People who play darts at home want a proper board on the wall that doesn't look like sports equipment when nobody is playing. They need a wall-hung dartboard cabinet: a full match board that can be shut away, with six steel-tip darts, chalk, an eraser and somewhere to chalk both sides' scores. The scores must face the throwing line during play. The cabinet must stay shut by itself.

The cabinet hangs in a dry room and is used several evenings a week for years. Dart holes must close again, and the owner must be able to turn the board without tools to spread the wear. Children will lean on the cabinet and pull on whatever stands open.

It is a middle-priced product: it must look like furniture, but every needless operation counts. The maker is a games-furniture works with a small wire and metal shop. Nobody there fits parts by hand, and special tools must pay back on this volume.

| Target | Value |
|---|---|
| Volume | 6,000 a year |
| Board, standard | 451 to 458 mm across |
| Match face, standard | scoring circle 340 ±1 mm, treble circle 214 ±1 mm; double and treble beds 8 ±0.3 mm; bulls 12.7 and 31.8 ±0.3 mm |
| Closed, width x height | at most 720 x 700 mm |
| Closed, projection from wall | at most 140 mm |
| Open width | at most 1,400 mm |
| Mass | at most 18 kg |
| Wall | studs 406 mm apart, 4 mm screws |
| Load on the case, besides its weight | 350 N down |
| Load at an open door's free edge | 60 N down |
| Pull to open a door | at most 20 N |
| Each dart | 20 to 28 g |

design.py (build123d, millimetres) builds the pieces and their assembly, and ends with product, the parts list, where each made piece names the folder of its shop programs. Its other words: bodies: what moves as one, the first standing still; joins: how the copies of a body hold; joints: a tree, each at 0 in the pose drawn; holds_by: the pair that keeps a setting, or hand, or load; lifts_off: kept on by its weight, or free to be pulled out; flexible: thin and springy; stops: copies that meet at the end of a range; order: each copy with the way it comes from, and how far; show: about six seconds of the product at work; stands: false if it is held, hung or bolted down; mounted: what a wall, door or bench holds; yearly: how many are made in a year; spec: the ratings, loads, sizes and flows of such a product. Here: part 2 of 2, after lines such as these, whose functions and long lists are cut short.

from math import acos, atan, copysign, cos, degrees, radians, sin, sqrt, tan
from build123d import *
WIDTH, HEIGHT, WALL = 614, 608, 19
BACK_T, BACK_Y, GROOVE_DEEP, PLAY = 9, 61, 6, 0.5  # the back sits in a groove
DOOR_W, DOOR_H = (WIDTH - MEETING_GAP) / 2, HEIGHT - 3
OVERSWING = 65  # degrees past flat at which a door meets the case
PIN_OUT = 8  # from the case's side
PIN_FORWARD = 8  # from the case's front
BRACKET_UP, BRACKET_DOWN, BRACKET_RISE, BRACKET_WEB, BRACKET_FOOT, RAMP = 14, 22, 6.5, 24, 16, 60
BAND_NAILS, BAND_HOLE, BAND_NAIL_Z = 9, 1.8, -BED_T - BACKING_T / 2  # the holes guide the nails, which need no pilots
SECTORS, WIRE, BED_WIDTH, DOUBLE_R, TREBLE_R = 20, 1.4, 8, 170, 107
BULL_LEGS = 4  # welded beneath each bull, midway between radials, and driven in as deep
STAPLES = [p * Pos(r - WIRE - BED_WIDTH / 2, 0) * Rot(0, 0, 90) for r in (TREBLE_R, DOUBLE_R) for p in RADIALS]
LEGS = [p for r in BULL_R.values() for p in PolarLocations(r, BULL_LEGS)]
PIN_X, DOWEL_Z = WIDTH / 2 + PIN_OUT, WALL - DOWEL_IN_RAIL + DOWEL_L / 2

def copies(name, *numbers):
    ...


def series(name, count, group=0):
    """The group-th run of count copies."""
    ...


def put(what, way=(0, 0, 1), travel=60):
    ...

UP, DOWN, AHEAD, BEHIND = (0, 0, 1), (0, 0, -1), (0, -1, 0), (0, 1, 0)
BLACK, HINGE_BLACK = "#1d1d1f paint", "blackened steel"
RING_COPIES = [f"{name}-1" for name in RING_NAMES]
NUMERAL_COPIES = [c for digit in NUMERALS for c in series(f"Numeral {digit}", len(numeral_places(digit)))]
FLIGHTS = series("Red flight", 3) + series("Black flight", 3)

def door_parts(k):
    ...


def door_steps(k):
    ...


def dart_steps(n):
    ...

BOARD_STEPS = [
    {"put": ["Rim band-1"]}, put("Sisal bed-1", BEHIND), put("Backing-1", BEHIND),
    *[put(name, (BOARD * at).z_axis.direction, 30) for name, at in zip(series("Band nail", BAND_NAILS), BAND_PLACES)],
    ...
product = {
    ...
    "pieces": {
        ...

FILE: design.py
        "Block screw": {"bought": "WOOD 4x40", "finish": HINGE_BLACK},
        "Hanger screw": {"bought": "WOOD 3.5x30"},
        "Flat hinge screw": {"bought": "WOOD 3x16", "finish": HINGE_BLACK},
        "Case hinge screw": {"bought": "TAPPING 3.5x16", "finish": HINGE_BLACK},
        "Door hinge screw": {"bought": "TAPPING 3.5x16", "finish": HINGE_BLACK},

        "Scoreboard screw": {"bought": "TAPPING 2.9x16", "finish": HINGE_BLACK},
        "Knob screw": {"bought": "TAPPING 4.2x32", "finish": "copper"},
        "Bumper screw": {"bought": "TAPPING 4.2x16"},
        "Centre screw": {"bought": "WOOD 6x20"},
    },
    "bodies": {
        "case": ["Bottom-1"],
        "right door": door_parts(0),
        "left door": door_parts(1),
        "board": ["Backing-1", "Sisal bed-1", "Rim band-1", "Number hoop-1", "Centre screw-1", *RING_COPIES, *series("Staple", len(STAPLES)),
                  *NUMERAL_COPIES, *series("Radial", SECTORS), *series("Bull leg", len(LEGS)), *series("Band nail", BAND_NAILS), *series("Ring clip", 4),
                  *series("Clip nail", 4), *series("Bumper", 3), *series("Bumper washer", 3), *series("Bumper screw", 3)],
    },
    "joins": [
        *[[f"Dowel-{k + 1}", piece, "glue"] for k in range(8) for piece in ("Bottom-1" if k < 4 else "Top-1", f"Side-{2 - k // 2 % 2}")],
        *[[a, b, "glue"] for a in series("Side", 2) for b in ("Bottom-1", "Top-1")],
        *[["Back-1", wall, "glue"] for wall in ("Bottom-1", "Top-1", "Side-1", "Side-2")],
        *[[name, "Bottom-1", "glue"] for name in series("Dart block", 2) + series("Wall pad", 2) + copies("Door pad", 1, 3)],
        *[[name, "Top-1", "glue"] for name in copies("Door pad", 2, 4)],
        *[[name, "Back-1", "glue"] for name in series("Wall spacer", 2)],
        ["Sisal bed-1", "Backing-1", "glue"],
        *[[name, "Sisal bed-1", "press"] for name in ["Rim band-1", *series("Radial", SECTORS), *series("Bull leg", len(LEGS))]],
        # resistance welds; the hoop is also butt welded to itself
        *[[name, "Number hoop-1", "weld"] for name in NUMERAL_COPIES],
        *[[name, bull, "weld"] for k, bull in enumerate(RING_COPIES[4:]) for name in series("Bull leg", BULL_LEGS, k)],
        *[[f"Dart point-{n}", f"Dart barrel-{n}", "press"] for n in range(1, 7)],
        *[[name, f"Dart shaft-{n}", "clamp"] for n, name in enumerate(FLIGHTS, 1)],
        *[[f"Dart barrel-{n}", f"Dart block-{(n + 2) // 3}", "rests"] for n in range(1, 7)],
        ["Eraser felt-1", "Eraser block-1", "glue"],
        *[[name, "Bottom-1", "rests"] for name in ("Eraser felt-1", "Chalk-1", "Chalk-2")],
    ],
    "joints": [
        # this is a door's whole swing; hung up, the room's wall ends it about 9 degrees past flat
        # each hinge's spring draws the door onto its pads over the last 15 degrees, and elsewhere brakes it where it is left
        *[{"name": f"{name} door", "type": "hinge", "on": "case", "moves": f"{name} door", "at": [i * PIN_X, -PIN_FORWARD, HEIGHT / 2],
           "axis": [0, 0, -i], "range": [-OVERSWING, 180], "holds_by": [f"Case leaf-{n}", f"Door leaf-{n}"]} for name, i, n in (("right", 1, 1), ("left", -1, 3))],
        {"name": "turn board", "type": "hinge", "on": "case", "moves": "board", "at": [0, BACK_Y - BRACKET_RISE, HEIGHT / 2],
         "axis": [0, 1, 0], "lifts_off": True, "holds_by": ["Bumper-1", "Back-1"]},
    ],
    "stops": [{"joint": "right door", "at": 180, "between": ["Door-1", "Door pad-1"]},
              {"joint": "left door", "at": 180, "between": ["Door-2", "Door pad-3"]}],
    "order": [
        {"put": ["Bottom-1"]}, put(series("Dowel", 4)), put(series("Side", 2)), put("Back-1", UP, HEIGHT),
        put(series("Dowel", 4, 1)), put("Top-1"), put(series("Dart block", 2), AHEAD), put(series("Block screw", 4), DOWN),
        put(series("Door pad", 4), AHEAD), put(series("Hanger", 2), BEHIND), put(series("Hanger screw", 6), BEHIND),
        put(series("Wall pad", 2) + series("Wall spacer", 2), BEHIND),
        put("Bracket-1", AHEAD, 80), put(series("Washer", 2), BEHIND), put(series("Bolt", 2), BEHIND), put(series("Nut", 2), AHEAD, 80),
        *door_steps(0), *door_steps(1),
        {"group": "board", "steps": BOARD_STEPS}, {"put": ["@board"], "path": [[0, 0, 25], [0, -100, 0]]},
        *[step for n in range(1, 7) for step in dart_steps(n)],
        {"group": "eraser", "steps": [{"put": ["Eraser felt-1"]}, put("Eraser block-1")]}, put("@eraser", AHEAD),
        {"put": series("Chalk", 2), "path": [[0, 0, 10], [0, -40, 0]]},
    ],
    "show": [
        {"move": {"right door": 180, "left door": 180}, "seconds": 2},
        {"move": {"right door": 0, "left door": 0}, "seconds": 2},
        {"move": {"turn board": 36}, "seconds": 1},
        {"move": {"turn board": 0}, "seconds": 1},
    ],
    "stands": False,
    "mounted": [*series("Hanger", 2), *series("Wall spacer", 2)],  # by the fitter's four wall screws, which are left out

    "spec": {"size": [2 * (PIN_X + PIN_OUT + DOOR_W), None, HEIGHT], "grams": 15000,
             "loads": [{"on": "Bottom-1", "newtons": 350, "way": [0, 0, -1]},  # with its own weight, 500 N on the hangers
                       {"on": "Knob-1", "newtons": 60, "way": [0, 0, -1]}]},
}
